**Background**

A young company will supply tracked bomb disposal robots to regional police squads, which now send a technician in a suit to objects that a machine could handle. The first four go into service while the design is still being refined, so changes between batches must stay cheap. The operator works by radio and camera from a safe distance.

**Goals**

- Reach objects 2 m ahead of the robot's front, and lift 20 kg at 1.5 m ahead.
- Grip objects up to 300 mm wide.
- Lift slung objects of up to 200 kg close to the hull, on level ground.
- Carry a second, light gripper for 3 kg, for openings too narrow for the main hand.
- Drive at 4 m/s on level ground on the way to a site.
- Climb stairs and ramps to 40°, and a 300 mm step.
- Work for ten hours on one charge.

**Constraints**

- 20 robots a year.
- At most 350 kg with batteries.
- Ready for transport, it fits a van bay 1,800 mm long and 1,450 mm high, and passes a 900 mm doorway.
- 48 V electrical system, to suit the squads' chargers.
- Outdoor use from -40 to +50 °C, sealed to IP66.
- A stop button on the robot, or loss of the radio link, brings everything to a safe standstill. The arm must not fall and the grip must not open.
- A dead robot can be towed out and lifted.
- Squads exchange batteries and worn running gear with ordinary hand tools.
- Factory cost aim: €110,000 a robot.

## Design

**What 20 kg ahead of the nose does to the robot**

The robot tips over its front wheels long before the arm breaks, so balance sets the layout. The arm must also fold into the van, and the tracks must fit the doorway. Belts 150 mm wide, centred 350 mm either side of the middle, make 850 mm.

The turret stands 368 mm ahead of the belts' middle and 388 mm behind the belts' front. The arm, stretched from shoulder to grip, is 2.77 m long (960 + 1,202 + 603 mm), so it reaches 2.38 m ahead. A turret in the middle would help balance, but the same arm would then reach 2.0 m only when dead straight. The forward turret wins. The computer limits load and reach instead, using the joints' encoders, their currents and a tilt sensor.

**Springs that must not give under the arm**

At 4 m/s the tracks need springs, yet a soft front would bow as the arm reaches out. At the point of tipping the two front wheels carry everything: (393 + 27 kg) × 9.81 / 2 = 2,060 N each, with the robot's estimated mass and tipping load.

Soft springs at all four stations a side lose. The 34 N/mm road spring, fitted 17 mm short, pushes with only 580 N. The first and last stations therefore get 123 N/mm springs fitted 26 mm short, or 3,200 N. After the belt's pull, an estimated 2,270 N is left at each front wheel before it lifts off its stop. That is only a tenth to spare with the arm straight ahead; turned toward a corner, it loads one wheel more, and the dip there must be worked out before release. The middle stations stay soft.

The trailing arms are milled from 7075 plate. There are 160 a year in four versions, too few of each to pay for forging dies. An estimated 313 N m in a skid turn bends the 40 mm pivot journal to 50 MPa.

**Driving the belts**

A twelve-tooth star runs between the belt's guide horns and pushes lugs of 68.2 mm pitch, so its pitch radius is 130 mm. On 40° each track needs 393 × 9.81 × sin 40° / 2 × 0.130 = 161 N m, before friction. The motor and 15:1 planetary reducer give 115 N m continuously and 280 N m at peak, so a long climb is limited by heat. The 22 N m brake holds 330 N m through the reducer.

The front idler's axle lies 376 mm up, so a 300 mm step meets the belt on its sloping front run.

**A hull that welding may distort**

The hull is 5 mm 5052 sheet under a 15 mm deck, cut by laser, folded and welded. This alloy takes the 8 mm bends; 6061-T6 would crack. Posts, guides and track drives sit on two flat 15 mm 6061 side frames, drilled in a jig. Welding the frames in would save 30 screws, but would soften them and pull the axles out of line. Each frame is located by one dowel in a hole and one in a slot, and held by 15 screws into blind bosses, so these screws open no leak path. A hull milled from solid would be stiffer, but the cost aim rules it out.

**Shoulder, elbow and wrist**

At full stretch 20 kg asks 543 N m of the shoulder, and the arm's own weight adds an estimated 1,400. A 644:1 cycloidal unit gives 1,950 N m, 2,500 at peak. The same moment puts about 22 kN on the slewing bearing (2 × 1.94 kN m / 0.178 m), which is rated at 135 kN static. The turret gives 400 N m, enough to swing the stretched arm across a 10° slope (1,940 × sin 10° = 337).

A similar motor and reducer at the elbow would stand 203 mm across the arm and cost another precision unit. A worm set lets the gearmotor lie inside the tube, behind a housing 110 mm wide. The payload asks 354 N m of the elbow and the links an estimated 600; the drive gives 1,200. The worm's thread rises only 6.3°, but that may still creep under vibration, so the gearmotor has a brake. A slip clutch protects the teeth. The wrist repeats the layout at 300 N m, where the payload asks 118, and shares the worm bearings, cap, seal carrier, clutch and motor sleeve.

The links are 100 × 5 mm 6061 tube. The near end is bonded over a 7075 stub 140 mm long, where 2,500 N m gives 74 MPa in the tube. The far end is welded to a flange, where the elbow's peak of 1,600 N m gives 47 MPa against the roughly 110 MPa that welding leaves.

**Two grippers and a sling**

The main jaws swing on parallelograms, so their faces stay parallel, and open to 357 mm. A screw with 2 mm pitch pulls the nut with 7,500 N. With the jaws shut, where the linkage is weakest, that is about 500 N a jaw before friction. The thread rises 2.5°, so the grip holds without power. Thrust bearings keep the pull off the actuator.

The second gripper, of half-size linkage, sits on a boom beside the wrist. Swung forward, it reaches about 535 mm past the main jaws, and its palm is 99 mm across against the main one's 198. Its payload asks 32 N m of a 75 N m actuator, which leaves 43 for the boom's weight.

A 200 kg load on the stretched arm would overturn the robot. It hangs from a swivel eye on the elbow instead, at most 0.65 m from the turret's axis, with the forearm laid back. The load asks 200 × 9.81 × 0.65 = 1,275 N m of the shoulder.

**Power, stopping and cables**

Two bought 48 V, 50 Ah packs hold 4.8 kWh, or 480 W for ten hours. Gearmotors, reducers, drives, bearings, cameras and radio are bought too; the track, turret and shoulder motors are bought frameless and built into turned housings.

The stop button, the remote stop and the computer's watchdog all open the same safety relay. The drives brake the tracks first. After 2.5 s the relay removes power, and the spring brakes close.

Cables run through the turret's slip ring, the hollow trunnion, the tubes and the 28 mm bores of the elbow and wrist shafts, so nothing snags along the main links. The boom camera's lead makes an open loop, and short runs from the wrist to the boom's drum lie in the open too.

**Building and mending it**

The hull comes first, then track drives, electronics and batteries. The turret is built on the bench and lowered in. Each worm gearbox is closed and tried before it goes on its tube, and four M8 screws release it with its motor. The running gear comes last. A nut draws the idler back, and the endless belt slides on from the side before the outer wheels go on. Fourteen M6 screws open the battery hatch, and each 22 kg pack has two handles.

**Check against the brief**

- **Mass:** missed. The estimate is 393 kg against 350. Running gear is the largest share, and cutting weight low in the hull would also cost balance. No single part can give up the 43 kg, and the estimate may be a tenth low, so we ask the buyer: can the squads' vans and ramps take 430 kg?
- **Transport size:** met, 1,600 × 850 × 1,280 mm folded, against 1,800 × 900 × 1,450.
- **Reach:** met, 2.38 m ahead against 2 m, but only with light objects; the hull tips at an estimated 15 kg there.
- **20 kg at 1.5 m ahead:** to be tested. The drives suffice, as the shoulder needs at most about 20 × 9.81 × 1.89 + 1,400 = 1,770 of its 1,950 N m, and the estimate allows 20 kg to 1.9 m ahead, where the hull tips at 27 kg.
- **200 kg slung:** to be tested; tipping is estimated at 280 kg, but there the front wheels would carry (393 + 280) × 9.81 / 2 = 3,300 N on average, and the right one more, as the eye hangs 0.2 m right of the middle, so their springs would give first. The shock absorber's stop ends that dip at 22 mm, a tilt of 1.5°. With the levers of hull and load about the front wheels, the robot then tips at about 393 × 0.366 / 0.613 = 235 kg, so the springs can stay. The computer's usual limit, 75% of the tipping load, would stop the lift at 176 kg, so the eye has a limit of its own: 200 kg, or 85%, on level ground only. That margin is thin. The test must include a load swung to a front corner, where one spring takes the most. The hook point comes only 0.26 m ahead of the belts, so bulky loads won't clear them. Are loads up to 0.4 m across, which leave 60 mm for swing and the idler's travel, enough for the buyer?
- **Grip width:** met, 357 mm against 300.
- **Second gripper, 3 kg:** to be tested, since the boom's weight uses most of the remaining torque.
- **Speed:** met, 5.0 m/s against 4 (2,200°/s at 130 mm), with the arm folded only.
- **40° and the 300 mm step:** to be tested. The slope asks 161 N m of drives that give 115 continuously, so the time they can climb must be worked out for the longest ramp. Above 35° the arm must point uphill, and it must do so before the slope, as raising it there could tip the robot. If it doesn't, the computer stops the tracks at 35° and lets them only back off.
- **Ten hours:** to be tested; it holds only if the average draw stays under 480 W, which must first be summed for a working day, heaters included.
- **48 V:** met by packs and drives; the chargers' end voltage must still be compared with the packs', and their plug with the robot's charging socket.
- **IP66 and temperature:** to be tested. The packs have heaters. Shaft seals, wheel seals and O-rings are of low-temperature nitrile, as the common grade may stiffen at -40 °C; the seals inside bought bearings and drives may still need it. The parts list gives O-rings by size alone, so their order must name the grade.
- **Safe stop:** to be tested. A computer that still runs would keep the watchdog fed while the radio is dead, so it opens the watchdog's contact itself after 0.5 s without a valid command. At 4 m/s the robot covers 2 m in that time, before the tracks brake, and at least 3.2 m more at their 2.5 m/s² or less.
- **Recovery:** to be tested. Each frame has a lug at both ends, and 24 V from outside opens the track brakes.
- **Hand-tool service:** met; hatches, wheels, belts and whole swing arms come off with keys and spanners. Bearings and bushes are pressed in, so squads exchange them with their arms, brackets or idler slides.
- **Cost:** not costed; the parts must be priced against the €110,000 before release. The folded hull, the worm joints with their shared parts, and the sintered PA12 hoods, which need no moulds, serve it. The sleeves' own extruded profile, at 16 m a year, works against it.

**What waits for the buyer**

The buyer's answers on weight and load width hold up the release. For wider loads the eye must hang farther ahead, where the hull tips below 235 kg. If the vans and ramps can't take 430 kg, the weight must come off many parts at once and the balance be worked out anew, and the model that follows has none of that.

design.py (build123d, millimetres) builds the pieces and their assembly, and ends with product, the parts list, where each made piece names the folder of its shop programs. Its other words: bodies: what moves as one, the first standing still; joins: how the copies of a body hold; joints: a tree, each at 0 in the pose drawn; stops: copies that meet at the end of a range; loops: pins that close a linkage; couples: gears, screws, belts and cables; springs: their two ends; cables: drawn only; order: each copy with the way it comes from, and how far; show: about six seconds of the product at work; yearly: how many are made in a year; spec: the ratings, loads, sizes and flows of such a product; drives: what moves each axis; tools: tool points with their payload. Part 1 of 6:

FILE: design.py
"""Tracked bomb disposal robot: sprung tracked hull, seven-joint arm, main gripper and boom gripper."""

import math
from collections import defaultdict
from contextlib import contextmanager
from functools import cache, partial
from typing import NamedTuple

from build123d import *


# ---- Hull. The front is -x, the robot's left side is -y.
NOSE_X, TAIL_X, BELLY_Z, DECK_Z = -620, 700, 160, 418
NOSE_CUT, TAIL_CUT = 40, 90  # 45 degree cuts under the ends
HULL_Y, HULL_WALL, HULL_BEND = 235, 5, 8  # half width, sheet, inner radius
DECK_T, LID_T, LID_LAP = 15, 5, 24
HATCH_GASKET_T, HATCH_GAP, GASKET_T, GASKET_GAP = 5, 3.5, 1, 0.8  # as cut and as squeezed, on the hatches and on the small lids
HATCH_Y, BATTERY_HATCH, REAR_HATCH = 195, (-165, 238), (290, 674)
RAIL_Y, RAIL_W, RAIL_T, RAIL_X = 180, 30, 15, (-170, 520)
FRAME_T, FRAME_TOP = 15, 415
WAFFLE_W, WAFFLE_H, WAFFLE_RIB, WAFFLE_Z = 36, 34, 8, 250
FRAME_PAD_X, FRAME_PAD_Z, FRAME_PAD_T = -352, 180, 3  # the first pad's screw; a pad follows each wheel
BARE_FRAME_SCREWS = [(-470, 200), (520, 200), (610, 195)] + [(x, 385) for x in (-590, -420, -245, -65, 65, 254, 480, 675)]  # four stand round the track drive
FRAME_DOWELS, BOSS_D, BOSS_L, BOSS_SPIGOT_D = [(-510, 180), (560, 180)], 24, 24, 16
FRAME_SLOT_W, FRAME_SLOT_L = 8.4, 12  # the hull's slot for a frame's rear dowel
TOW_LUGS, LUG_R, LUG_HOLE_D, LUG_FOOT = [(NOSE_X - 22, 365), (TAIL_X + 20, 310)], 24, 22, 44  # for shackles of 1 t, behind idler and sprocket
HOOP_D, HOOP_WALL, HOOP_R, HOOP_Y, HOOP_Z, HOOP_FRONT, HOOP_END = 25, 2, 60, 200, 450, -665, -460
HOOP_BAR_Z, HOOP_POST_X, HOOP_SPIGOT_D = 280, (-575, -490), 13  # the bar across the nose lies under the upper arm's swing

# ---- Running gear
TRACK_Y, BELT_W, BELT_T, CLEAT_H, HORN_H, BELT_LINKS = 350, 150, 14, 10, 30, 50
BIG_WHEEL_D, ROAD_WHEEL_D, ROLLER_D, SPROCKET_TEETH, BELT_PITCH = 204, 150, 120, 12, 68.2
SPROCKET_D = round(SPROCKET_TEETH * BELT_PITCH / math.pi - BELT_T, 1)  # the cords, in the belt's middle, lie on the star's pitch circle
HORN_FOOT, HORN_TIP = (20, 17, 31), (12, 20, 27)  # thickness, then inner and outer face from the belt's middle
DRIVE_LUG_L, DRIVE_LUG_H, DRIVE_LUG_ANGLE, DRIVE_LUG_R = 34, 14, 25, 4  # between each pair of horns
STAR_GAP_W, STAR_GAP_H, STAR_FLANK_ANGLE, STAR_ROOT_R, STAR_TIP_R = 34.2, 17, 15, 5.5, 3
TYRE_T, WHEEL_IN, WHEEL_OUT, WHEEL_RIB, CAP_SEAT = 8, 33, 65, 4, 61  # faces from the belt's middle
CARRIER_W, EYE_R, AXLE_D = 36, 28, 20
WHEEL_BEARING_D, WHEEL_BEARING_W, AXLE_SHIM_T, WHEEL_HUB_D, V_RING_W, V_RING_GRIP = 42, 15, 0.5, 38, 7, 1.2  # 32004 X and VA-38
GROUND_RUN = BELT_T + CLEAT_H
TOP_RUN = 478
IDLER = (-640, TOP_RUN - BIG_WHEEL_D / 2)
SPROCKET = (598, 300)
ROLLERS = [(x, TOP_RUN - ROLLER_D / 2) for x in (-260, 254)]
FIRST_WHEEL_X, SECOND_WHEEL_X, WHEEL_PITCH = -468, -152, 264
POST_FLANGE_D, POST_FLANGE_T, POST_PCD, POST_D = 80, 10, 64, 40
POST_PILOT_D, POST_PILOT_L, ANODISED_PLAY = 16, 8, 0.1  # the play of a pilot or journal before it is hard anodised
PIVOT_SHANK_D, PIVOT_D, POST_FILLET = 50, 40, 1.5  # a skid turn with the rated load bends a front journal with 313 N m, or 50 MPa
PIVOT_BUSH_D, PIVOT_BUSH_L, PIVOT_BOSS_D, PIVOT_BOSS_H, PIVOT_WASHER_T = 44, 40, 52, 14, 1.5  # on an arm's inner side
POST_CAP_D, SHOCK_PIN_D, SHOCK_EYE_W, SHOCK_EYE_R = 30, 10, 20, 16
PIVOT_TIP_D, ANCHOR_D, ANCHOR_NECK_D, EYE_BUSH_D = 16, 20, 30, 24
SHOCK_L, SHOCK_STROKE, SPRING_FOOT, SPRING_D = 200, 35, 176, 54
ROLLER_RISE, ROLLER_POST_D, ROLLER_PCD = 133, 50, 30
SKID_D, SKID_T, SKID_FOOT_R, SKID_SCREWS = 130, 13, 33, (40, 60)
TENSIONER_X, TENSIONER_L, TENSIONER_H, TENSIONER_SCREW_X, SLIDE_L, SLIDE_EYE_D = -494, 66, 72, (-23, 9), 156, 28
GUIDE_FRONT, GUIDE_H, GUIDE_FLOOR_T, KEEPER_T, STRIP_T, EAR_L = -596, 96, 13, 6, 8, 15
IDLER_FORWARD, IDLER_BACK = 24, 8  # the idler's travel takes up 38 mm of belt and gives 13; the wheels at their stops leave 37
STAR_T, SPROCKET_SHAFT_D, SPROCKET_WEB, SPROCKET_CAP_D = 30, 40, 43, 165


class SwingArm(NamedTuple):
    length: float
    droop: float  # degrees below level
    lug: tuple  # the shock absorber's pin, in the arm
    shock_angle: float
    wheel_d: float


class Spring(NamedTuple):
    name: str
    wire: float
    d: float
    coils: float
    free: float
    fitted: float
    spacer: float = 0  # shortens its shock absorber's stroke


# The end wheels carry the arm's reach and the slopes. A front spring holds its wheel down with 3,300 N, of which the belt's pull takes 1,030.
ROAD_SPRING = Spring("Road spring", 7, SPRING_D, 7, 125, 108)  # 34 N/mm
END_SPRING = Spring("End spring", 10, SPRING_D + 4, 7.5, 152, 126, 15)  # 123 N/mm
IDLER_SPRING = Spring("Idler spring", 5, 28, 15, 145, 110)  # 35 N/mm, for a belt tension of 780 N as drawn
FRONT_ARM = SwingArm(132, 49, (85, 40), 51, BIG_WHEEL_D)
ROAD_ARM = SwingArm(149, 38, (95, 32), 78, ROAD_WHEEL_D)
STATIONS = [(FRONT_ARM, FIRST_WHEEL_X)] + [(ROAD_ARM, SECOND_WHEEL_X + k * WHEEL_PITCH) for k in range(3)]
STATION_SPRINGS = (END_SPRING, ROAD_SPRING, ROAD_SPRING, END_SPRING)

# ---- Motors of the tracks, turret and shoulder
MOTOR_D, STATOR_D, STATOR_BORE, ROTOR_BORE, STATOR_Z = 136, 115, 87, 72, 17
MOTOR_SHAFT_D, MOTOR_BEARING, SHIELD_T, TIE_PCD, MOTOR_PILOT_D = 14, "6003", 8, 124, 80
REDUCER_D, REDUCER_FLANGE_D, REDUCER_FLANGE_T, REDUCER_PCD, REDUCER_L = 160, 190, 18, 175, 58
SHOULDER_CASE_D, SHOULDER_FLANGE_D, SHOULDER_FLANGE_Z, SHOULDER_PCD, SHOULDER_CASE_L = 160, 189, (20, 42), 175, 90  # a cycloidal reducer of size 100
TRACK_REDUCER_BACK, TRACK_MOTOR_TILT, OUTPUT_D, OUTPUT_PCD, OUTPUT_DOWEL_PCD = 45, 60, 134, 110, 70
TIE_WASHER_T, CAP_FLANGE_T, BOSS_CAP_D, PORT_AT = 1, 6, 112, (0, 25)
PRELOAD_GAP = 0.8  # for the disc spring behind a motor's rear bearing, which is 1.2 high when free


class Motor(NamedTuple):
    name: str
    stack: float
    flange_d: float
    pcd: float
    screws: int
    screw_d: float
    brake_d: float
    brake_l: float
    brake_pcd: float
    gland: float
    brake_screw_l: float
    tie_screw_l: float

    @property
    def gland_z(self):
        return STATOR_Z + self.stack + self.gland / 2

    @property
    def gland_y(self):
        return GLANDS[self.gland].spot_depth - MOTOR_D / 2

    @property
    def shield_z(self):
        return self.gland_z + GLANDS[self.gland].spot_d / 2 + 1

    @property
    def brake_z(self):
        return self.shield_z + SHIELD_T

    @property
    def cap_l(self):
        return self.brake_l + 24


ARM_MOTOR = Motor("Arm", 25, 200, REDUCER_PCD, 12, 8, 87, 22, 72, 12, 30, 25)
TRACK_MOTOR = Motor("Track", 50, 159, 148, 8, 5, 103, 43, 90, 32, 55, 90)
SHOULDER_MOTOR = ARM_MOTOR._replace(flange_d=SHOULDER_FLANGE_D, pcd=TRACK_MOTOR.pcd, screws=8, screw_d=5)  # the turret's motor in another housing
MOTOR_FLANGE_T, MOTOR_SCREW_SINK = 12, 5.5

# ---- Turret, heights from the deck
TURRET_X, TURRET_FLANGE_D, TURRET_FLANGE_T, TURRET_PCD, TURRET_SEAT_D, TURRET_DEPTH = -378, 366, 12, 340, 308, 98
PLATE_D, PLATE_TOP, PLATE_T, TURRET_SEAL_D = 280, 15, 18, 296
SLEW_BORE, SLEW_D, SLEW_W, SLEW_TOP, SLEW_INNER_PCD, SLEW_OUTER_PCD = 115, 240, 28, -4, 139, 217
TURRET_HEXAGON, TURRET_TUBE_D, TURRET_TUBE_PCD, SLIP_RING_D, SLIP_RING_Z = 36, 60, 80, 108, (-54, -17)
SLIP_ROTOR_D, LEAD_Y, LEAD_HOLE_D = 86, 37, 12  # the rotor's leads rise through the tube's flange and the plate
DUCT_W, DUCT_H, DUCT_WAY_W, MOTOR_CABLE_AT = 54, 24, 30, (9.5, 9)

# ---- Arm. Each link's x runs along it, and its z points to the robot's left.
SHOULDER_Z, UPPER_ARM_L, FOREARM_L = 560, 960, 1200
UPPER_ARM_ANGLE, FOREARM_ANGLE, HAND_ANGLE, ROLL_ANGLE, BOOM_ANGLE = 66, 132, 163, 98, -23
TUBE_D, TUBE_WALL, BOND, HALF, LINK_GAP = 100, 5, 0.1, 55, 6
RAW = 0.5  # play on or in a tube as it is drawn, which the adhesive fills
FOREARM_Y = 2 * HALF + LINK_GAP
CHEEK_R, CHEEK_TOP, CHEEK_IN, CHEEK_OUT, CHEEK_SCREW_X, CHEEK_DOWEL_X = 100, 66, 58, 98, (-86, -57, 57, 86), 38
DRIVE_CHEEK_R, BEARING_CHEEK_OUT = 98, 113
SHROUD_WALL, SHROUD_HALF, SHROUD_Y, SHROUD_CORNER_R, SHROUD_EDGE_R = 3, 90, (-86, 72), 26, 5  # the square-shouldered housing over the shoulder's motor
SHROUD_PCD, SHROUD_TOP_ANGLES, SHROUD_LOW_ANGLES, SHROUD_LIFT, GLAND_SLOT_W = 180, (60, 90, 120), (225, 315), 5, 24
CHEEK_FOOT = SHOULDER_Z - DECK_Z - PLATE_TOP
HUB_R, HUB_MOUTH, HUB_ROOM_D, TRUNNION_D, TRUNNION_PCD = 86, 75, 132, 160, 144
ELBOW_HUB_R, ELBOW_MOUTH = 58, 82
ELBOW_ROOM_D, HUB_LID_T, HUB_LID_PCD = 96, 6, 106
STUB_L, STUB_BORE, STUB_PILOT_D, STUB_PILOT_L = 140, 78, 84, 4
SLEEVE_L, SLEEVE_HALF, SLEEVE_RAIL, SLEEVE_LID_T = 260, 53, 60, 4
UPPER_SLEEVES, FOREARM_SLEEVES, SLEEVE_WINDOW = (465,), (335, 678), (110, 52)
CABLE_BORE, NOSE_D, NOSE_SEAL = 28, 34, (35, 47, 7)  # hollow shafts, the seat of their encoder rings, and the seal behind it
SOCKET_MOUTH, SOCKET_FLOOR, LINK_FLANGE_T, NECK_L, WORM_BORE, WORM_PCD, WORM_CAP_D = -97, -84, 15, 40, 62, 76, 90
WORM_TAIL_D, WORM_JOURNAL, WORM_SHOULDER, WORM_BEARING_W, WORM_THREAD, WHEEL_FACE = 20, 25, 31, 18.25, 32, 16
MOTOR_SLEEVE_D, MOTOR_SLEEVE_L, GEARMOTOR_D, GEARMOTOR_PCD, OUTPUT_BEARING_Z = 88, 74, 64, 45, 44
PRESSURE_ANGLE, WORM_BACKLASH = 20, 0.2  # of the worm sets, in the worm's axial section
PARTITION_Z, LANE_D, LANE_Y, LANE_Z, LANE_SLANT = (-31, -24), 12, 8, 39, 20  # the wall between grease and cables, and the cables' ways
OUTER_RING_GRIP, INNER_RING_GRIP = 0.2, 0.3  # the gaps that the screws leave open when they clamp a crossed roller bearing


class WormJoint(NamedTuple):
    name: str
    centres: float  # the tube's axis from the joint's
    drum_r: float
    corner_r: float
    out: int  # the side of the output shaft, along z
    module: float
    teeth: int
    room_r: float
    bearing: tuple  # crossed roller bearing: bore, outside, width
    seat_play: float  # of its clamped outer ring
    seal: tuple  # shaft, bore
    pcd: float
    screw_d: float
    dowel: tuple  # length, and depth in the next link
    link: tuple  # the next link's floor, and the length of its screws
    motor_l: float
    pocket_x: tuple  # lightens the housing's right side

    @property
    def mouth_d(self):
        """Of the dry room. The partition's O-ring passes the cable ways in it without touching."""
        return 2 * self.room_r + 2

    @property
    def wheel_d(self):
        return self.module * self.teeth

    @property
    def worm_d(self):
        return 2 * self.centres - self.wheel_d

    @property
    def lead(self):
        """One start, right-handed."""
        return math.pi * self.module


ELBOW = WormJoint("Elbow", 100, 96, 9, -1, 5, 31, 85, (100, 150, 20), 0.08, (115, 130), 76, 10, (80, 17), (24, 40), 250, (-72, 72))
WRIST = WormJoint("Wrist", 75, 80, 4, 1, 4, 27, 66.5, (70, 100, 13), 0, (78, 90), 52, 8, (70, 13), (20, 35), 175, (-72, 18))

# ---- Hand
HAND_L, HAND_COVER_T, ROLL_SEAT, ROLL_FACE, PALM_X = 205, 5, 178, 190, 258
ROLL_D, ROLL_FLANGE_D, ROLL_PCD, ROLL_NECK_D, ROLL_RING_D = 88, 103, 95.5, 80, 100
HOOD_X, HOOD_H, HOOD_W, HAND_VENT = (62, 182), 62, 64, (35, -HALF, 0)

# ---- Gripper at full size; the boom's linkage is the same at half size. x from the palm's back, y across the jaws.
INNER_PIVOT, OUTER_PIVOT, FINGER_L, CRANK_R, CRANK_LEAD, DRAG_L = (85, 55), (50, 85), 200, 32, 23, 40
JAW_OPEN, JAW_FACE, JAW_L = 52, 34, 120  # the links' angle at an opening of 357
PALM_WALL, FORK, PALM_HALF, PIN_D, DRAG_PIN_D = 14, 24, 36, 12, 8
NUT_PIN_Y, NUT_L, JAW_SCREW_D, JAW_THREAD_START, JAW_SCREW_END, JAW_MOTOR_D, PALM_SCREWS = 24, 24, 16, 17, 70, 60, (38, 15)
JAW_MOTOR_FLANGE_T, JAW_MOTOR_SEAT, JAW_MOTOR_PCD, JAW_PAD_T = 7, 6.5, 55, 2  # the seat and a pilot leave 1.5 for an O-ring of 2
JAW_PILOT, PLATE_SPIGOT_D, THRUST_W, HEXAGON_L, HEXAGON_PLAY = 2, 68, 4, 10, 0.2
MAIN_JAW_ANGLE, SMALL_JAW_ANGLE, SMALL = 23, 8, 0.5
JAW_HALF, OUTER_LINK_T, OUTER_PIN_L = {1: 36, SMALL: 15}, {1: 8, SMALL: 10}, {1: 90, SMALL: 55}  # true sizes: the boom's has slim jaws between stout links
BOOM_NOSE_D, BOOM_NOSE_L, COLLAR_D, COLLAR_RIM, COLLAR_L, GRIPPER_NECK_D, GRIPPER_NECK_L = 68, 20, (66, 44), 4, 11, 36, 7  # the boom's gripper stands on these
NECK_PCD, NECK_SINK, COLLAR_SINK = 29.5, 4, 10


class Thrust(NamedTuple):
    """A lead screw's collar runs between two needle bearings, one in the palm and one in the thrust plate. The actuator only turns it."""
    name: str
    bore: float
    d: float
    static_kn: float
    lip: float  # of the palm, with the bush that centres the screw
    collar: float
    plate: float
    flats: float  # of the screw's tail
    palm_screw_l: float
    motor_l: float
    stand: float = 0  # of the collar and neck behind the plate


THRUSTS = {1: Thrust("Main", 20, 35, 58, 5, 5, 10, 14, 30, 46),  # AXK 2035 and AXK 0821
           SMALL: Thrust("Small", 8, 21, 19, 3, 3, 10, 6, 12, 62, COLLAR_L + GRIPPER_NECK_L)}

# ---- Boom
BOOM_PIVOT, BRACKET_Z, DRUM_D, DRUM_L = (80, -180), (-18, 36), 94, 88  # in the wrist housing
BOOM_MOTOR_D, BOOM_MOTOR_L, BOOM_PCD = 74, 60, 48
BOOM_DROP, ROOT_HALF, ROOT_R = 100, 30, 38
BOOM_TUBE_D, HEAD_TUBE_D, BOOM_WALL, BOOM_SOCKET, BOOM_END = 50, 60, 3, 35, 868
BOOM_SLEEVE_X, BOOM_SLEEVE_Y, HEAD_X, HEAD_Y, BOOM_HALF = (340, 580), (-145, -58), (660, 868), (-75, 22), 35
SMALL_AXIS_Y, BOOM_CAMERA_X = -25, (700, 852)
SMALL_PALM_X = HEAD_X[1] + BOOM_NOSE_L + THRUSTS[SMALL].stand + THRUSTS[SMALL].plate

# ---- Deck fittings and electrics
RADIO_X, RADIO_Y, RADIO_H, RADIO_SLOPE, BOX_WALL, BOX_FLANGE = (492, 690), (-190, -100), 118, 52, 4, 13
SWITCH_X, SWITCH_Y, SWITCH_H, STOP_AT, LAMP_AT = (338, 452), (-55, 55), 76, (424, 0), (372, 0)
MAST_AT, MAST_D, MAST_WALL, MAST_FOOT_H, MAST_TOP = (456, -122), 20, 2, 150, 1140
TALL_AERIAL_AT, TALL_AERIAL_H, SHORT_AERIAL_AT, SHORT_AERIAL_H = (470, -178), 848, (514, -145), 535
FRONT_CAMERA_AT, REAR_CAMERA_AT, HARNESS_AT = (-594, 110), (648, 70), (264, 30)
BATTERY, BATTERY_X, TRAY_X, TRAY_T = (190, 324, 190), (-65, 135), (296, 506), 5
SERVO, SERVO_SCREWS, BOARD, BOARD_HOLES, BOARD_AT, SPACER_H = (72, 46, 20), 56, (100, 80, 1.6), (90, 70), (341, 75), 10
CONTACTOR_AT = (364, -143)
TRAY_UNITS = [  # piece, middle on the tray, turn
    ("Track drive", (479, -82), 90), ("Track drive", (479, 82), 90), ("Computer", (420, -78), 90), ("Converter", (420, 90), 90),
    ("Contactor", CONTACTOR_AT, 90), ("Main fuse", (315, -116), 90), ("Fuse block", (345, 152), 0), ("Safety relay", (353, 10), 0)]
UNIT_SIZES = {"Track drive": (128, 55, 110), "Computer": (140, 55, 120), "Converter": (100, 55, 50), "Contactor": (50, 50, 65), "Main fuse": (80, 34, 30),
              "Fuse block": (70, 36, 30), "Safety relay": (84, 24, 80), "Drive camera": (70, 44, 36), "Radio": (110, 70, 45)}
BOARD_PLUGS = {"converter": (30, -28), "computer": (0, -28), "radio": (-28, -28), "watchdog": (28, 28), "safety relay": (-4, 28),
               "contactor": (-28, 28)}
TURRET_SERVO_AT, RADIO_AT, EAR = (341, -35), (580, -145), 12
HANDLE_Y, HANDLE_W, HANDLE_H, HANDLE_D, SEAL_WASHER_T = 50, 140, 46, 12, 1.5  # of the battery packs, and the washers under mast and antennas

# ---- Cables, by what they carry
MAIN, HEAVY, TRUNK, BRANCH, MOTOR_CABLE, CAMERA_LEAD = 15, 10, 11, 7, 7, 4  # cores of 70 and 25 mm2; 25 A and 10 A with 24 V and CAN; an arm motor; one Ethernet pair


# ---- Standard sizes

class Gland(NamedTuple):
    flats: float
    height: float
    cable_d: float
    spot_d: float
    spot_depth: float


PITCH = {2: 0.4, 3: 0.5, 4: 0.7, 5: 0.8, 6: 1, 8: 1.25, 10: 1.5, 12: 1.75, 16: 2, 20: 2.5}  # ISO 261
CLEAR = {2: 2.4, 3: 3.4, 4: 4.5, 5: 5.5, 6: 6.6, 8: 9, 10: 11, 12: 13.5}  # ISO 273
CAP_HEAD = {2: (3.8, 1.5), 3: (5.5, 2.5), 4: (7, 3), 5: (8.5, 4), 6: (10, 5), 8: (13, 6), 10: (16, 8), 12: (18, 10)}  # ISO 4762: head, key
SPOT = {2: 4.4, 3: 6.5, 4: 8, 5: 10, 6: 11, 8: 15, 10: 18, 12: 20}  # DIN 974 counterbores
KEYS = {14: (5, 5, 3), 20: (6, 6, 3.5), 40: (12, 8, 5)}  # DIN 6885, by shaft: width, height, depth in the shaft
BALL_BEARINGS = {"6003": (17, 35, 10), "6012": (60, 95, 18)}
CORE_BEYOND = 2  # pitches of core hole under a blind thread
GLANDS = {12: Gland(16, 18, 7, 20, 1.5), 32: Gland(36, 31, 25, 44, 3.5)}  # EN 62444, by thread
RUBBER_GRIP = 0.3  # oversize of a rubber part in its bore
SLIP, SPIGOT, RUN, TIGHT = 0.04, 0.12, 0.03, 0.012  # play of a pilot, of a large one and of a pin in its reamed hole; interference of a k5 or N7 seat
PRESS, HOUSING_PRESS = 0.03, 0.04  # interference of a dowel in its reamed hole, and of a P7 seat in aluminium
BUSH_PRESS, BUSH_PLAY = 0.06, 0.08  # a polymer bush's bore closes by the interference in its H7 seat, and then lies in E10 to ISO 286

AL5052, AL6061, AL6063, AL7075 = (f"aluminium {grade}" for grade in ("5052-H32", "6061-T6", "6063-T6", "7075-T6"))
STAINLESS, STEEL, BRONZE, EPDM, FOAM = "stainless steel 303", "alloy steel 42CrMo4", "phosphor bronze", "rubber EPDM", "foam"
GREY, DARK, BLACK, SATIN, HARD_ANODISED = "#8f9c99 paint", "#3a4046 paint", "#1c1e20 paint", "aluminium", "grey anodised aluminium"
PX, NX, PY, NY, PZ, NZ = (1, 0, 0), (-1, 0, 0), (0, 1, 0), (0, -1, 0), (0, 0, 1), (0, 0, -1)
DOWNWARD = (Align.CENTER, Align.CENTER, Align.MAX)
CUT = Mode.SUBTRACT

# =============================================================== The list of pieces

pieces, makers = {}, {}
hole_table = []  # of the pieces built so far: kind, mouth, the way that it opens, diameter, depth, pitch (or a ramp's angle), blind


def made(name, material, finish, **more):
    """Lists the function as a piece that the shop makes."""
    def listed(maker):
        pieces[name] = {"folder": name.lower().replace(" ", "_"), "material": material, "finish": finish, **more}
        makers[name] = maker
        return maker
    return listed


def bought(name, sold_as, finish=None, material=None, grams=None, **more):
    """Lists the function as a piece that is bought."""
    def listed(maker):
        given = {"finish": finish, "material": material, "grams": grams}
        pieces[name] = {"bought": sold_as, **{word: value for word, value in given.items() if value}, **more}
        makers[name] = maker
        return maker
    return listed


def threads(points, out, d, depth, male=False, pitch=None):
    return [{"male": male, "d": d, "pitch": pitch or PITCH[d], "from": list(p), "to": list(Vector(p) - Vector(out) * depth)} for p in points]


# =============================================================== Patterns and features

def polar(r, angle, about=(0, 0)):
    return about[0] + r * math.cos(math.radians(angle)), about[1] + r * math.sin(math.radians(angle))


def circle(d, count, z=0, start=0, about=(0, 0)):
    """A bolt circle about z."""
    return [(*polar(d / 2, start + 360 * k / count, about), z) for k in range(count)]


def circle_x(d, count, x, start=0, y=0):
    """A bolt circle about x."""
    return [(x, a, b) for a, b, _ in circle(d, count, 0, start, (y, 0))]


def grid(xs, ys, zs):
    return [(x, y, z) for x in xs for y in ys for z in zs]


def both(size):
    return -size, size


def level(points, z):
    return [(p[0], p[1], z) for p in points]


def shifted(points, way, by):
    return [tuple(Vector(p) + Vector(way) * by) for p in points]


def holes(points, out, d, depth, kind="plain", pitch=0, blind=False):
    """Holes from the face that looks along out."""
    if kind:
        hole_table.extend((kind, point, out, d, depth, pitch, blind) for point in points)
    with Locations(*[Plane(p, z_dir=out) for p in points]):
        Cylinder(d / 2, depth, align=DOWNWARD, mode=CUT)


def cones(points, out, d, top_d):
    hole_table.extend(("cone", point, out, d, (top_d - d) / 2, 0, False) for point in points)
    with Locations(*[Plane(p, z_dir=out) for p in points]):
        Cone(d / 2, top_d / 2, (top_d - d) / 2, align=DOWNWARD, mode=CUT)


def ramps(points, out, d, top_d):
    """Cones of 30 degrees, which an O-ring slides down."""
    depth = (top_d - d) / 2 / math.tan(math.radians(30))
    hole_table.extend(("cone", point, out, d, depth, 30, False) for point in points)
    with Locations(*[Plane(p, z_dir=out) for p in points]):
        Cone(d / 2, top_d / 2, depth, align=DOWNWARD, mode=CUT)


def seats(points, out, d, depth, lead=0.5):
    """Bores that take a fit, with a lead-in."""
    holes(points, out, d, depth, "seat")
    cones(points, out, d, d + 2 * lead)


def tap_drill(d, pitch=None):
    return round(d - (pitch or PITCH[d]) + 0.01, 1)


def tapped(points, out, d, depth, blind=True, pitch=None):
    holes(points, out, d, depth, "tapped", pitch or PITCH[d], blind)
    if blind:
        holes(points, out, tap_drill(d), depth + CORE_BEYOND * PITCH[d] + 0.5, None)


def counterbored(points, out, d, depth, sink):
    holes(points, out, CLEAR[d], depth)
    holes(points, out, SPOT[d], sink)


def countersunk(points, out, d, depth):
    holes(points, out, CLEAR[d], depth)
    cones(points, out, CLEAR[d], 2.24 * d)  # ISO 10642


def dowel_holes(points, out, d, depth):
    """Blind reamed holes."""
    holes(points, out, d, depth, "seat", blind=True)
    holes(points, out, round(d - 0.2, 1), depth + 1, None)
    cones(points, out, d, d + 1)


def steps(start, *lengths):
    """Diameter and height of each corner of a stepped profile, from (diameter, end) pairs."""
    corners = []
    for d, end in lengths:
        corners += [(d, start), (d, end)]
        start = end
    return corners


def half_section(outside, bore=None, edge=0.5):
    """Corners (radius, z) round the outside and the bore (a diameter, or corners), with the square outer corners chamfered."""
    if not isinstance(bore, list):
        bore = [(bore or 0, outside[0][1]), (bore or 0, outside[-1][1])]
    loop = [Vector(d / 2, z) for d, z in outside + bore[::-1]]
    corners = []
    for before, corner, after in zip(loop[-1:] + loop, loop, loop[1:] + loop[:1]):
        come, go = corner - before, after - corner
        size = min(edge, round(0.3 * min(come.length, go.length), 1))
        if size >= 0.2 and corner.X > 0 and come.cross(go).Z > 0.999 * come.length * go.length:
            corners += [corner - come.normalized() * size, corner + go.normalized() * size]
        else:
            corners.append(corner)
    return [(corner.X, corner.Y) for corner in corners]


def revolved(section, at=Plane.XY):
    with BuildSketch(Plane(at.origin, at.x_dir, -at.y_dir)) as profile:
        Polygon(*section, align=None)
    revolve(profile.sketch, Axis(at.origin, at.z_dir))


def turned(outside, bore=None, edge=0.5, at=Plane.XY):
    revolved(half_section(outside, bore, edge), at)


def tangents(circles):
    """The straights of a band drawn anticlockwise round circles (x, y, r): start, end, and the angle that each faces."""
    runs = []
    for (x0, y0, r0), (x1, y1, r1) in zip(circles, circles[1:] + circles[:1]):
        facing = math.degrees(math.atan2(y1 - y0, x1 - x0) - math.acos((r0 - r1) / math.hypot(x1 - x0, y1 - y0)))
        runs.append((polar(r0, facing, (x0, y0)), polar(r1, facing, (x1, y1)), facing))
    return runs


def wrap(*circles):
    """The face inside a band drawn anticlockwise round circles (x, y, r); r = 0 is a sharp corner."""
    runs, edges = tangents(list(circles)), []
    for (x, y, r), before, run in zip(circles, runs[-1:] + runs, runs):
        if r:
            middle = before[2] + (run[2] - before[2]) % 360 / 2
            edges.append(Edge.make_three_point_arc(before[1], polar(r, middle, (x, y)), run[0]))
        edges.append(Edge.make_line(run[0], run[1]))
    return Face(Wire(edges))


def outline(*corners, r=0):
    """A face through corners (x, y), rounded by r, or each by its own (x, y, r)."""
    face = Face(Wire.make_polygon([Vector(c[0], c[1]) for c in corners]))
    for corner in corners:
        if radius := (corner[2] if len(corner) > 2 else r):
            face = face.fillet_2d(radius, [face.vertices().sort_by_distance((corner[0], corner[1], 0))[0]])
    return face


def oblong(xs, ys, r=0):
    return outline((xs[0], ys[0]), (xs[1], ys[0]), (xs[1], ys[1]), (xs[0], ys[1]), r=r)


def slab(faces, start, end, mode=Mode.ADD, on=Plane.XY):
    """Extrudes flat faces from one height over a plane to another."""
    faces = faces if isinstance(faces, list) else [faces]
    extrude([on.offset(start) * face for face in faces], end - start, dir=on.z_dir, mode=mode)


def dowel_slots(points, d, start, end):
    """Radial slots. A pilot or another dowel centres the piece, so that the dowels take torque only, and their distance needn't be exact."""
    for x, y, _ in points:
        r, angle = math.hypot(x, y), math.degrees(math.atan2(y, x))
        slab(wrap(*[(*polar(r + way, angle), d / 2 + RUN) for way in both(0.5)]), start, end, CUT)


def block(xs, ys, zs, mode=Mode.ADD):
    slab(oblong(xs, ys), *zs, mode)


def hexagon(flats, start, end, mode=Mode.ADD):
    slab(outline(*[polar(flats / math.sqrt(3), 60 * k) for k in range(6)]), start, end, mode)


def key_seat(shaft_d, z, length):
    """The keyway in a shaft along z, on its +x side."""
    width, _, depth = KEYS[shaft_d]
    reach = (length - width) / 2
    slab(wrap((0, z - reach, width / 2), (0, z + reach, width / 2)), shaft_d / 2 - depth, shaft_d / 2 + 1, CUT, Plane.YZ)


def keyway_depth(shaft_d):
    _, height, depth = KEYS[shaft_d]
    return shaft_d / 2 + height - depth + 0.3


def keyway(shaft_d, start, end):
    """The keyway through a hub along z, on its +x side."""
    block((0, keyway_depth(shaft_d)), both(KEYS[shaft_d][0] / 2), (start, end), CUT)


def gland_port(point, out, depth, d=12):
    """A spot face and a hole of 1.5 pitch for a cable gland."""
    holes([point], out, GLANDS[d].spot_d, GLANDS[d].spot_depth)
    tapped([point], out, d, depth, False, 1.5)


# =============================================================== Standard parts

def make_screw(kind, d, length):
    head_d, key = CAP_HEAD[d]
    with BuildPart() as screw:
        if kind == "Cap":
            turned(steps(-length, (d, 0), (head_d, d)), edge=d / 12)
            top = d
        elif kind == "Button":
            top, key = 0.55 * d, CAP_HEAD[d][1] * 0.8
            turned([(d, -length), (d, 0), (1.75 * d, 0), (1.75 * d, 0.1 * d), (1.45 * d, 0.36 * d), (d, top)], edge=0)
        else:
            top, key = 0, CAP_HEAD[d][1] * 0.8
            turned([(d, -length), (d, -0.62 * d), (2.24 * d, 0)], edge=0)
        with BuildSketch(Plane.XY.offset(top)):
            RegularPolygon(key / 2, 6, major_radius=False)
        extrude(amount=-0.45 * d, mode=CUT)
    return screw.part


def screw(kind, d, length, lock="thread lock"):
    """The tracks shake every screw, and the locking compound seals those that pass through a wall. Only the hatches' screws go without."""
    standard = {"Cap": "ISO4762", "Button": "ISO7380", "Countersunk": "ISO10642"}[kind]
    name = f"{kind} screw M{d:g}x{length:g}" + (f" with {lock}" if lock else "")
    bought(name, f"{standard} M{d:g}x{length:g}", "zinc flake" if kind == "Cap" else "stainless steel")(partial(make_screw, kind, d, length))
    return name


def make_ring(bore, d, width, edge=0.3):
    with BuildPart() as ring:
        turned(steps(0, (d, width)), bore, edge)
    return ring.part


def dowel(d, length):
    name = f"Dowel pin {d:g}x{length:g}"
    bought(name, f"ISO2338 {d:g}x{length:g}", "stainless steel")(partial(make_ring, 0, d, length, d / 10))
    return name


bought("Hatch spacer", f"spacer ring 6.4 x 12 x {HATCH_GAP}", "stainless steel", "stainless steel")(partial(make_ring, 6.4, 12, HATCH_GAP))


@bought("Lock nut M10", "ISO7040 M10", "stainless steel")
def make_lock_nut():
    with BuildPart() as nut:
        hexagon(16, 0, 8.4)
        turned(steps(8.4, (15, 11.4)))
        holes([(0, 0, 0)], NZ, 10, 11.4)
    return nut.part


def make_key(shaft_d, length):
    width, height, depth = KEYS[shaft_d]
    reach = (length - width) / 2
    with BuildPart() as key:
        slab(wrap((0, -reach, width / 2), (0, reach, width / 2)), shaft_d / 2 - depth, shaft_d / 2 - depth + height, on=Plane.YZ)
    return key.part


def key(shaft_d, length):
    width, height, _ = KEYS[shaft_d]
    name = f"Key {width}x{height}x{length}"
    bought(name, f"round-ended key {width} x {height} x {length} to DIN 6885", "steel", "steel C45")(partial(make_key, shaft_d, length))
    return name


def bearing(name, sold_as, bore, d, width, grams=None, split=0.32):
    """Lists the two rings of a rolling bearing; the rolling bodies go with the outer ring."""
    between = bore + split * (d - bore)
    about = ("steel", "bearing steel") if grams else (None, None)
    bought(f"{name} inner ring", sold_as, *about, grams and 0.35 * grams)(partial(make_ring, bore, between, width))
    bought(f"{name} outer ring", sold_as, *about, grams and 0.65 * grams)(partial(make_ring, between + 0.5, d, width))


def make_lip_seal(shaft, d, width):
    with BuildPart() as seal:
        turned(steps(0, (d + RUBBER_GRIP, width)), [(d - 4, 0), (d - 4, width - 3), (shaft + 3, width - 3), (shaft, width - 5), (shaft, width - 3), (shaft + 2, width)], 0.3)
    return seal.part


def lip_seal(name, shaft, d, width=10):
    bought(name, f"rotary shaft seal {shaft} x {d} x {width}, type AS, low-temperature nbr", "black rubber", "rubber NBR")(partial(make_lip_seal, shaft, d, width))


def make_o_ring(bore, cord):
    with BuildPart() as ring:
        Torus((bore + cord) / 2, cord / 2)
    return ring.part


bearing(f"Bearing {MOTOR_BEARING}", f"BEARING {MOTOR_BEARING}", *BALL_BEARINGS[MOTOR_BEARING])
bearing("Wheel bearing", "taper roller bearing 32004 X, greased, 20 x 42 x 15, static 27 kN", AXLE_D, WHEEL_BEARING_D, WHEEL_BEARING_W, 97, 0.45)
bearing("Trunnion bearing", "sealed ball bearing 6012-2RS, 60 x 95 x 18", *BALL_BEARINGS["6012"], 420)
bearing("Worm bearing", "taper roller bearing 30305 P5, greased, 25 x 62 x 18.25", WORM_JOURNAL, WORM_BORE, WORM_BEARING_W, 260, 0.45)


def make_cable_gland(d):
    flats, height, cable_d, *_ = GLANDS[d]
    with BuildPart() as gland:
        turned([(d, -8), (d, 0), (flats - 2, 0), (flats - 2, height - 3), (flats - 5, height)], cable_d + 0.4, 0)
        for z, length in ((0, 3), (6, height - 10)):
            with BuildSketch(Plane.XY.offset(z)):
                RegularPolygon(flats / 2, 6, major_radius=False)
                Circle(cable_d / 2 + 0.2, mode=CUT)
            extrude(amount=length)
    return gland.part


for d, takes in ((12, "for a cable to 7 mm"), (32, "with an insert for three cores of 10 mm and a cable of 5 mm")):
    bought(f"Cable gland M{d}", f"cable gland M{d} x 1.5, IP68, {takes}", "nickel", "brass",
           threads=threads([(0, 0, 0)], PZ, d, 8, True, 1.5))(partial(make_cable_gland, d))

GROMMET_D, CABLE_SEAL_L = 20, 8
BOOM_LANES = [(0, -3, 6), (2.7, 2.5, 5), (-2.9, 2.9, CAMERA_LEAD)]  # x, y and diameter: supply, motor and camera
CABLE_SEALS = {"Camera lead seal": (10, [(0, 0, CAMERA_LEAD)]), "Motor cable seal": (12, [(0, 0, MOTOR_CABLE)]), "Boom cable seal": (14, BOOM_LANES),
               "Jaw cable seal": (12, [(0, 0, 5)])}


def make_cable_seal(hole_d, lanes):
    with BuildPart() as seal:
        turned(steps(-CABLE_SEAL_L, (hole_d + 0.15 * (hole_d - sum(d * d for *_, d in lanes) ** 0.5), 0)))
        for x, y, d in lanes:
            holes([(x, y, 0)], PZ, d, CABLE_SEAL_L)
    return seal.part


for name, (hole_d, lanes) in CABLE_SEALS.items():
    bought(name, f"slit cable seal for a {hole_d} mm hole and cable of {', '.join(str(d) for *_, d in lanes)} mm", "black rubber", EPDM)(partial(make_cable_seal, hole_d, lanes))


@bought("Grommet", f"open grommet for a {GROMMET_D} mm hole in a {LID_T} mm panel, bore 14", "black rubber", EPDM)
def make_grommet():
    with BuildPart() as grommet:
        turned(steps(-LID_T - 2, (GROMMET_D + 3, -LID_T), (GROMMET_D, 0), (GROMMET_D + 3, 2)), 14)
    return grommet.part


SERVO_HOLES, SOCKET_DEPTH, END_SOCKET_Z, TOP_SOCKET_X = grid(both(SERVO_SCREWS / 2), [0], [0]), 5, 12.5, 18
SERVO_DRIVE = "servo drive 48 V, 20 A, 45 A peak, CANopen, with quick stop input, safe torque off, brake output and two encoder inputs"


def make_servo_drive(top_entry):
    length, width, height = SERVO
    with BuildPart() as drive:
        slab(oblong(both(length / 2), both(width / 2), 3), 0, height)
        for side in (-1, 1):  # keyed sockets
            if top_entry:
                block((side * TOP_SOCKET_X - 6, side * TOP_SOCKET_X + 6), both(18), (height - SOCKET_DEPTH, height), CUT)
            else:
                block((side * length / 2 - SOCKET_DEPTH, side * length / 2 + SOCKET_DEPTH), both(18), (END_SOCKET_Z - 6, END_SOCKET_Z + 6), CUT)
        holes(SERVO_HOLES, NZ, 4, 8)
    return drive.part


for name, top_entry in (("Servo drive", False), ("Top-entry servo drive", True)):
    bought(name, SERVO_DRIVE + ", sockets on top" * top_entry, "#27468c paint", "aluminium", 110, threads=threads(SERVO_HOLES, NZ, 4, 8))(partial(make_servo_drive, top_entry))

ENCODER = "absolute magnetic ring encoder 52, bore 34, 18 bit"
bought("Encoder ring", ENCODER, "black plastic", "stainless steel", 35)(partial(make_ring, NOSE_D, 52, 4))
READER_HOLES = grid([24], both(9), [0])


@bought("Encoder reader", ENCODER, "green plastic", "aluminium", 15)
def make_encoder_reader():
    with BuildPart() as reader:
        slab(oblong((18, 32), both(14), 2), 0, 18)
        counterbored(level(READER_HOLES, 18), PZ, 3, 18, 4)
    return reader.part


# =============================================================== Hull

FRAME_Y = HULL_Y + FRAME_T
FLOOR_Z = BELLY_Z + HULL_WALL
LID_Z = DECK_Z + HATCH_GAP + LID_T
TURRET_SCREWS = [(*polar(TURRET_PCD / 2, axis + way * angle), 0) for axis in (0, 180) for way in (-1, 1) for angle in (27, 45, 72)]  # clear of the shoulder
FRAME_PADS = [(FRAME_PAD_X + k * WHEEL_PITCH, FRAME_PAD_Z) for k in range(len(STATIONS))]
FRAME_SCREWS = FRAME_PADS + BARE_FRAME_SCREWS
HOOP_POSTS = grid(HOOP_POST_X, both(HOOP_Y), [0])
BATTERY_SCREWS = grid([x + dx for x in BATTERY_X for dx in both(60)], both(RAIL_Y), [0])
TRAY_SCREWS = grid((TRAY_X[0] + 12, TRAY_X[1] - 12), both(RAIL_Y), [0])


def hull_corners(top, inset=0):
    """The hull's profile, from the top of the nose round the belly to the top of the tail."""
    slant = inset * math.tan(math.radians(22.5))
    return [(NOSE_X + inset, top), (NOSE_X + inset, BELLY_Z + NOSE_CUT + slant), (NOSE_X + NOSE_CUT + slant, BELLY_Z + inset),
            (TAIL_X - TAIL_CUT - slant, BELLY_Z + inset), (TAIL_X - inset, BELLY_Z + TAIL_CUT + slant), (TAIL_X - inset, top)]


def hull_face(top, inset=0):
    first, *bends, last = hull_corners(top, inset)
    return outline(first, *[(*bend, HULL_BEND + HULL_WALL - inset) for bend in bends], last)


def station_points(arm, wheel_x):
    """Wheel axle, arm pivot, shock absorber pin and anchor of one station, as (x, z)."""
    wheel = (wheel_x, GROUND_RUN + arm.wheel_d / 2)
    pivot = polar(-arm.length, -arm.droop, wheel)
    pin = polar(arm.lug[1], 90 - arm.droop, polar(arm.lug[0], -arm.droop, pivot))
    return wheel, pivot, pin, polar(SHOCK_L, arm.shock_angle, pin)


PIVOTS = [station_points(*station)[1] for station in STATIONS]
ANCHORS = [station_points(*station)[3] for station in STATIONS]
ROLLER_POSTS = [(x, z - ROLLER_RISE) for x, z in ROLLERS]
POSTS = PIVOTS + ANCHORS + ROLLER_POSTS
TENSIONER_SCREWS, TENSIONER_DOWELS = (grid(TENSIONER_SCREW_X, ys, [0]) for ys in (both(18), [0]))


def hatch_screws(hatch):
    xs, y = (hatch[0] - LID_LAP / 2, hatch[1] + LID_LAP / 2), HATCH_Y + LID_LAP / 2 + 3
    along = [xs[0] + (xs[1] - xs[0]) * k / 4 for k in range(5)]
    return grid(along, both(y), [0]) + grid(xs, both(70), [0])


def ear_holes(piece, at=(0, 0), turn=0):
    return circle(UNIT_SIZES[piece][0] + EAR, 2, 0, turn, at)


@made("Hull floor", AL5052, GREY)
def make_hull_floor():
    with BuildPart() as floor:
        slab(hull_face(DECK_Z - DECK_T), *both(HULL_Y - HULL_WALL), on=Plane.XZ)
        slab(hull_face(DECK_Z, HULL_WALL), *both(HULL_Y), CUT, Plane.XZ)
    return floor.part


@made("Hull side", AL5052, GREY)
def make_hull_side():
    with BuildPart() as side:
        slab(hull_face(DECK_Z - DECK_T), 0, HULL_WALL)
        holes(level([SPROCKET], HULL_WALL), PZ, REDUCER_D + 2, HULL_WALL)
        holes(level(FRAME_SCREWS, HULL_WALL), PZ, BOSS_SPIGOT_D + 0.3, HULL_WALL)
        front, (x, z) = FRAME_DOWELS  # the front dowel places the frame, and the rear one only levels it
        holes(level([front], HULL_WALL), PZ, 8 + RUN, HULL_WALL, "seat")
        slab(wrap(*[(x + way, z, FRAME_SLOT_W / 2) for way in both((FRAME_SLOT_L - FRAME_SLOT_W) / 2)]), 0, HULL_WALL, CUT)
    return side.part


@made("Wall boss", AL5052, GREY)
def make_wall_boss():
    """Welded inside the hull's side. Its blind thread takes a frame screw from outside."""
    with BuildPart() as boss:
        turned(steps(-BOSS_L, (BOSS_D, -HULL_WALL), (BOSS_SPIGOT_D, 0)))
        tapped([(0, 0, 0)], PZ, 8, 17)
    return boss.part


@made("Deck", AL5052, GREY, threads=threads([(*HARNESS_AT, 0)], PZ, 12, DECK_T, pitch=1.5))
def make_deck():
    with BuildPart() as deck:
        slab(oblong((NOSE_X, TAIL_X), both(HULL_Y), 3), -DECK_T, 0)
        slab([oblong(hatch, both(HATCH_Y), 10) for hatch in (BATTERY_HATCH, REAR_HATCH)], -DECK_T, 0, CUT)
        holes([(TURRET_X, 0, 0)], PZ, TURRET_SEAT_D + 1, DECK_T)
        holes([(*FRONT_CAMERA_AT, 0)], PZ, 16, DECK_T)
        tapped(shifted(TURRET_SCREWS, PX, TURRET_X), PZ, 10, DECK_T, False)
        tapped(HOOP_POSTS, PZ, 8, DECK_T, False)
        tapped(hatch_screws(BATTERY_HATCH) + hatch_screws(REAR_HATCH), PZ, 6, 9.5)
        tapped(ear_holes("Drive camera", FRONT_CAMERA_AT, 90), PZ, 5, 10)
        tapped([(*HARNESS_AT, 0)], PZ, 12, DECK_T, False, 1.5)
    return deck.part


@made("Floor rail", AL5052, GREY)
def make_floor_rail():
    with BuildPart() as rail:
        slab(oblong(RAIL_X, both(RAIL_W / 2), 3), 0, RAIL_T)
        tapped([(x, 0, RAIL_T) for x, y, _ in BATTERY_SCREWS + TRAY_SCREWS if y > 0], PZ, 6, RAIL_T, False)
        _, (x, y, _) = ear_holes("Contactor", CONTACTOR_AT, 90)
        holes([(x, y + RAIL_Y, RAIL_T)], PZ, 7, RAIL_T)  # clears the tip of a screw in the tray
    return rail.part


def waffle_cells():
    """The frame's lightening windows, wherever they leave the flanges and screws their seats."""
    taken = [(p, POST_FLANGE_D / 2) for p in POSTS] + [(p, 10) for p in FRAME_SCREWS]
    taken += [(SPROCKET, REDUCER_FLANGE_D / 2 + 4), ((TENSIONER_X, IDLER[1]), 44)]
    cells = [(x, WAFFLE_Z + row * (WAFFLE_H + WAFFLE_RIB)) for x in range(NOSE_X + 36, SPROCKET[0], WAFFLE_W + WAFFLE_RIB) for row in range(4)]
    return [(x, z) for x, z in cells
            if all(math.hypot(max(abs(x - p[0]) - WAFFLE_W / 2, 0), max(abs(z - p[1]) - WAFFLE_H / 2, 0)) > r + 1 for p, r in taken)]

@made("Side frame", AL6061, GREY)
def make_side_frame():
    """The robot is lifted, towed and lashed by the lugs at its ends."""
    with BuildPart() as frame:
        with BuildSketch():
            add(hull_face(FRAME_TOP))
            for (x, z), end, way in zip(TOW_LUGS, (NOSE_X, TAIL_X), (-1, 1)):
                add(wrap((x, z, LUG_R), (end, z + way * LUG_FOOT, 0), (end, z - way * LUG_FOOT, 0)))
            with Locations(*PIVOTS):
                Circle(POST_FLANGE_D / 2 + 2)
            with Locations(*waffle_cells()):
                RectangleRounded(WAFFLE_W, WAFFLE_H, 6, mode=CUT)
            with Locations(SPROCKET):
                Circle(REDUCER_D / 2 + 0.3, mode=CUT)
        extrude(amount=FRAME_T)
        tapped([p for post in POSTS for p in circle(POST_PCD, 6, FRAME_T, about=post)], PZ, 6, FRAME_T, False)
        holes(level(POSTS, FRAME_T), PZ, POST_PILOT_D, FRAME_T, "seat")
        screws, dowels = ([(TENSIONER_X + x, IDLER[1] + z, FRAME_T) for x, z, _ in points] for points in (TENSIONER_SCREWS, TENSIONER_DOWELS))
        tapped(screws + circle(REDUCER_PCD, 12, FRAME_T, 15, SPROCKET), PZ, 8, FRAME_T, False)
        holes(dowels + level(FRAME_DOWELS, FRAME_T), PZ, 8 - PRESS, FRAME_T, "seat")
        holes(level(FRAME_SCREWS, FRAME_T), PZ, CLEAR[8], FRAME_T)
        holes(level(TOW_LUGS, FRAME_T), PZ, LUG_HOLE_D, FRAME_T)
    return frame.part


@made("Frame pad", AL5052, GREY)
def make_frame_pad():
    """Guards the frame's lower edge from the stones that the wheels throw."""
    with BuildPart() as pad:
        slab(outline((-40, -15), (40, -15), (40, 38), (22, 80), (-22, 80), (-40, 38), r=6), 0, FRAME_PAD_T)
        holes([(0, 0, 0)], NZ, CLEAR[8], FRAME_PAD_T)
    return pad.part


def lid_face(hatch):
    """Both lids are notched round the harness's gland, so that the battery lid comes off without it."""
    return oblong((hatch[0] - LID_LAP, hatch[1] + LID_LAP), both(HATCH_Y + LID_LAP + 6), 10) - Pos(*HARNESS_AT) * Face(Wire.make_circle(13))


def make_gasket(outside, opening, screws, hole_d, thickness=GASKET_T):
    with BuildPart() as gasket:
        slab(outside, 0, thickness)
        slab(opening, 0, thickness, CUT)
        holes(level(screws, 0), NZ, hole_d, thickness)
    return gasket.part


def make_hatch_gasket(hatch):
    """Closed-cell EPDM foam, too soft to bow the lid between its screws. A spacer lies in each hole, and stops the lid at a squeeze of 30%."""
    return make_gasket(lid_face(hatch), oblong(hatch, both(HATCH_Y), 10), hatch_screws(hatch), 13, HATCH_GASKET_T)


@made("Battery gasket", FOAM, "black rubber")
def make_battery_gasket():
    return make_hatch_gasket(BATTERY_HATCH)


@made("Rear gasket", FOAM, "black rubber")
def make_rear_gasket():
    return make_hatch_gasket(REAR_HATCH)


@made("Battery lid", AL5052, GREY)
def make_battery_lid():
    with BuildPart() as lid:
        slab(lid_face(BATTERY_HATCH), -LID_T, 0)
        holes(hatch_screws(BATTERY_HATCH), PZ, CLEAR[6], LID_T)
    return lid.part


def box_screws(xs, ys, count, inset):
    """In the flanges along a deck box's two long sides."""
    along = [xs[0] + inset + (xs[1] - xs[0] - 2 * inset) * k / (count - 1) for k in range(count)]
    return grid(along, (ys[0] - BOX_FLANGE / 2, ys[1] + BOX_FLANGE / 2), [0])


RADIO_SCREWS, SWITCH_SCREWS = box_screws(RADIO_X, RADIO_Y, 3, 12), box_screws(SWITCH_X, SWITCH_Y, 2, 7)
RADIO_CABLE_AT = (RADIO_X[0] + 17, RADIO_AT[1] - 25)


@made("Rear lid", AL5052, GREY)
def make_rear_lid():
    with BuildPart() as lid:
        slab(lid_face(REAR_HATCH), -LID_T, 0)
        holes(hatch_screws(REAR_HATCH), PZ, CLEAR[6], LID_T)
        holes(level([RADIO_CABLE_AT, STOP_AT], 0), PZ, GROMMET_D, LID_T)
        holes(level([REAR_CAMERA_AT], 0), PZ, 16, LID_T)
        holes(level([MAST_AT, TALL_AERIAL_AT], 0), PZ, 16.5, LID_T)
        tapped(RADIO_SCREWS + SWITCH_SCREWS + ear_holes("Radio", RADIO_AT) + ear_holes("Drive camera", REAR_CAMERA_AT, 90), PZ, 5, LID_T, False)
    return lid.part


@made("Guard hoop", "stainless steel 304", "stainless steel")
def make_guard_hoop():
    with BuildPart() as hoop:
        with BuildLine() as path:
            left = [(HOOP_END, -HOOP_Y, 0), (HOOP_FRONT, -HOOP_Y, 0), (HOOP_FRONT, -HOOP_Y, HOOP_BAR_Z - HOOP_Z)]
            FilletPolyline(*left, *[(x, -y, z) for x, y, z in left[::-1]], radius=HOOP_R)
        with BuildSketch(Plane((HOOP_END, -HOOP_Y, 0), z_dir=NX)):
            Circle(HOOP_D / 2)
            Circle(HOOP_D / 2 - HOOP_WALL, mode=CUT)
        sweep(path=path.line)
        holes(level(HOOP_POSTS, HOOP_D), PZ, HOOP_SPIGOT_D + 0.5, 2 * HOOP_D)
    return hoop.part


HOOP_POST_H = HOOP_Z - HOOP_D / 2 - DECK_Z


@made("Hoop post", "stainless steel 304", "stainless steel")
def make_hoop_post():
    """Its spigot is welded through the hoop, so that the screw doesn't crush the tube."""
    with BuildPart() as post:
        turned(steps(0, (22, HOOP_POST_H), (HOOP_SPIGOT_D, HOOP_POST_H + HOOP_D + 0.5)), CLEAR[8], 0.3)
    return post.part


def make_tube_plug(d, wall):
    with BuildPart() as plug:
        turned(steps(-12, (d - 2 * wall + 2 * RUBBER_GRIP, 0), (d, 2.5)), steps(-12, (d - 2 * wall - 4, 0), (0, 2.5)))
    return plug.part


bought("Hoop plug", "ribbed tube plug 25 x 2", "black rubber", EPDM)(partial(make_tube_plug, HOOP_D, HOOP_WALL))

# =============================================================== Running gear

CARRIER_FACE = TRACK_Y - CARRIER_W / 2 - FRAME_Y  # from the side frame to the arms and brackets
BUSH_FLANGE, END_CAP_T = 2, 5
PIVOT_SHOULDER, PIVOT_END = CARRIER_FACE - PIVOT_BOSS_H - BUSH_FLANGE, CARRIER_FACE + CARRIER_W - END_CAP_T - 1
PIVOT_RECESS = END_CAP_T + 1 + PIVOT_WASHER_T + 0.2  # sinks the cap flush, and leaves the arm its end play
ANCHOR_FACE = TRACK_Y - SHOCK_EYE_W / 2 - FRAME_Y
ANCHOR_END = ANCHOR_FACE + SHOCK_EYE_W + 0.2
CUP_SEAT = CARRIER_W / 2 - WHEEL_BEARING_W
AXLE_COLLAR_D = 25  # the largest abutment that clears the cage of a 32004 X


def make_post(*lengths, screws, fillets=0):
    """So many of its steps, from the flange on, have a fillet."""
    with BuildPart() as post:
        turned(steps(-POST_PILOT_L, (POST_PILOT_D - ANODISED_PLAY, 0), (POST_FLANGE_D, POST_FLANGE_T), *lengths))
        for _, z in steps(POST_FLANGE_T, *lengths)[:2 * fillets:2]:
            fillet(post.edges().filter_by(GeomType.CIRCLE).filter_by_position(Axis.Z, z, z).sort_by(SortBy.RADIUS)[0], POST_FILLET)
        holes(circle(POST_PCD, 6, POST_FLANGE_T), PZ, CLEAR[6], POST_FLANGE_T)
        tapped(level(screws, lengths[-1][1]), PZ, 8, 18)
    return post.part


@made("Pivot post", AL7075, HARD_ANODISED)
def make_pivot_post():
    return make_post((PIVOT_SHANK_D, PIVOT_SHOULDER), (PIVOT_D - ANODISED_PLAY, PIVOT_SHOULDER + PIVOT_BUSH_L - 0.5), (PIVOT_TIP_D - ANODISED_PLAY, PIVOT_END),
                     screws=[(0, 0)], fillets=2)


@made("Anchor post", AL7075, HARD_ANODISED)
def make_anchor_post():
    return make_post((POST_D, ANCHOR_FACE - 18), (ANCHOR_NECK_D, ANCHOR_FACE), (ANCHOR_D - ANODISED_PLAY, ANCHOR_END), screws=[(0, 0)], fillets=3)


@made("Roller post", AL7075, SATIN)
def make_roller_post():
    return make_post((ROLLER_POST_D, CARRIER_FACE), screws=circle(ROLLER_PCD, 4))


def make_end_cap(d, thickness, screw_d=8):
    with BuildPart() as cap:
        turned(steps(0, (d, thickness)), [(CLEAR[screw_d], 0), (CLEAR[screw_d], thickness - (2.24 * screw_d - CLEAR[screw_d]) / 2), (2.24 * screw_d, thickness)])
    return cap.part


@made("Post cap", AL6061, GREY)
def make_post_cap():
    return make_end_cap(POST_CAP_D, END_CAP_T + 1)


@made("Hub cap", AL6061, GREY)
def make_hub_cap():
    return make_end_cap(44, END_CAP_T + 1)


@bought("Pivot bush", f"flanged polymer bush {PIVOT_D} x {PIVOT_BUSH_D} x {PIVOT_BUSH_L}, flange {PIVOT_BOSS_D}, bore E10 when pressed in, "
        "for 80 MPa, runs dry in dirt on hard anodised shafts", "#55585a plastic", "PA6-GF30", 17)
def make_pivot_bush():
    start, bore = BUSH_FLANGE - PIVOT_BUSH_L, PIVOT_D + BUSH_PLAY + BUSH_PRESS
    with BuildPart() as bush:
        turned(steps(start, (PIVOT_BUSH_D + BUSH_PRESS, 0), (PIVOT_BOSS_D, BUSH_FLANGE)), [(bore, start), (bore, BUSH_FLANGE - POST_FILLET), (bore + 2 * POST_FILLET, BUSH_FLANGE)], 0.3)
    return bush.part


bought("Pivot washer", f"polymer thrust washer {PIVOT_TIP_D} x {POST_CAP_D} x {PIVOT_WASHER_T}", "#55585a plastic", "PA6-GF30")(
    partial(make_ring, PIVOT_TIP_D + 0.2, POST_CAP_D, PIVOT_WASHER_T, 0))


def wheel_eye(x, y):
    """Seats for the two bearings of a wheel axle, back to back on a shoulder. A stone under one wheel puts 8 kN on the nearer bearing."""
    holes([(x, y, CARRIER_W / 2)], PZ, WHEEL_BEARING_D - 6, CARRIER_W)
    for side in (-1, 1):
        seats([(x, y, side * CARRIER_W / 2)], (0, 0, side), WHEEL_BEARING_D - HOUSING_PRESS, WHEEL_BEARING_W)
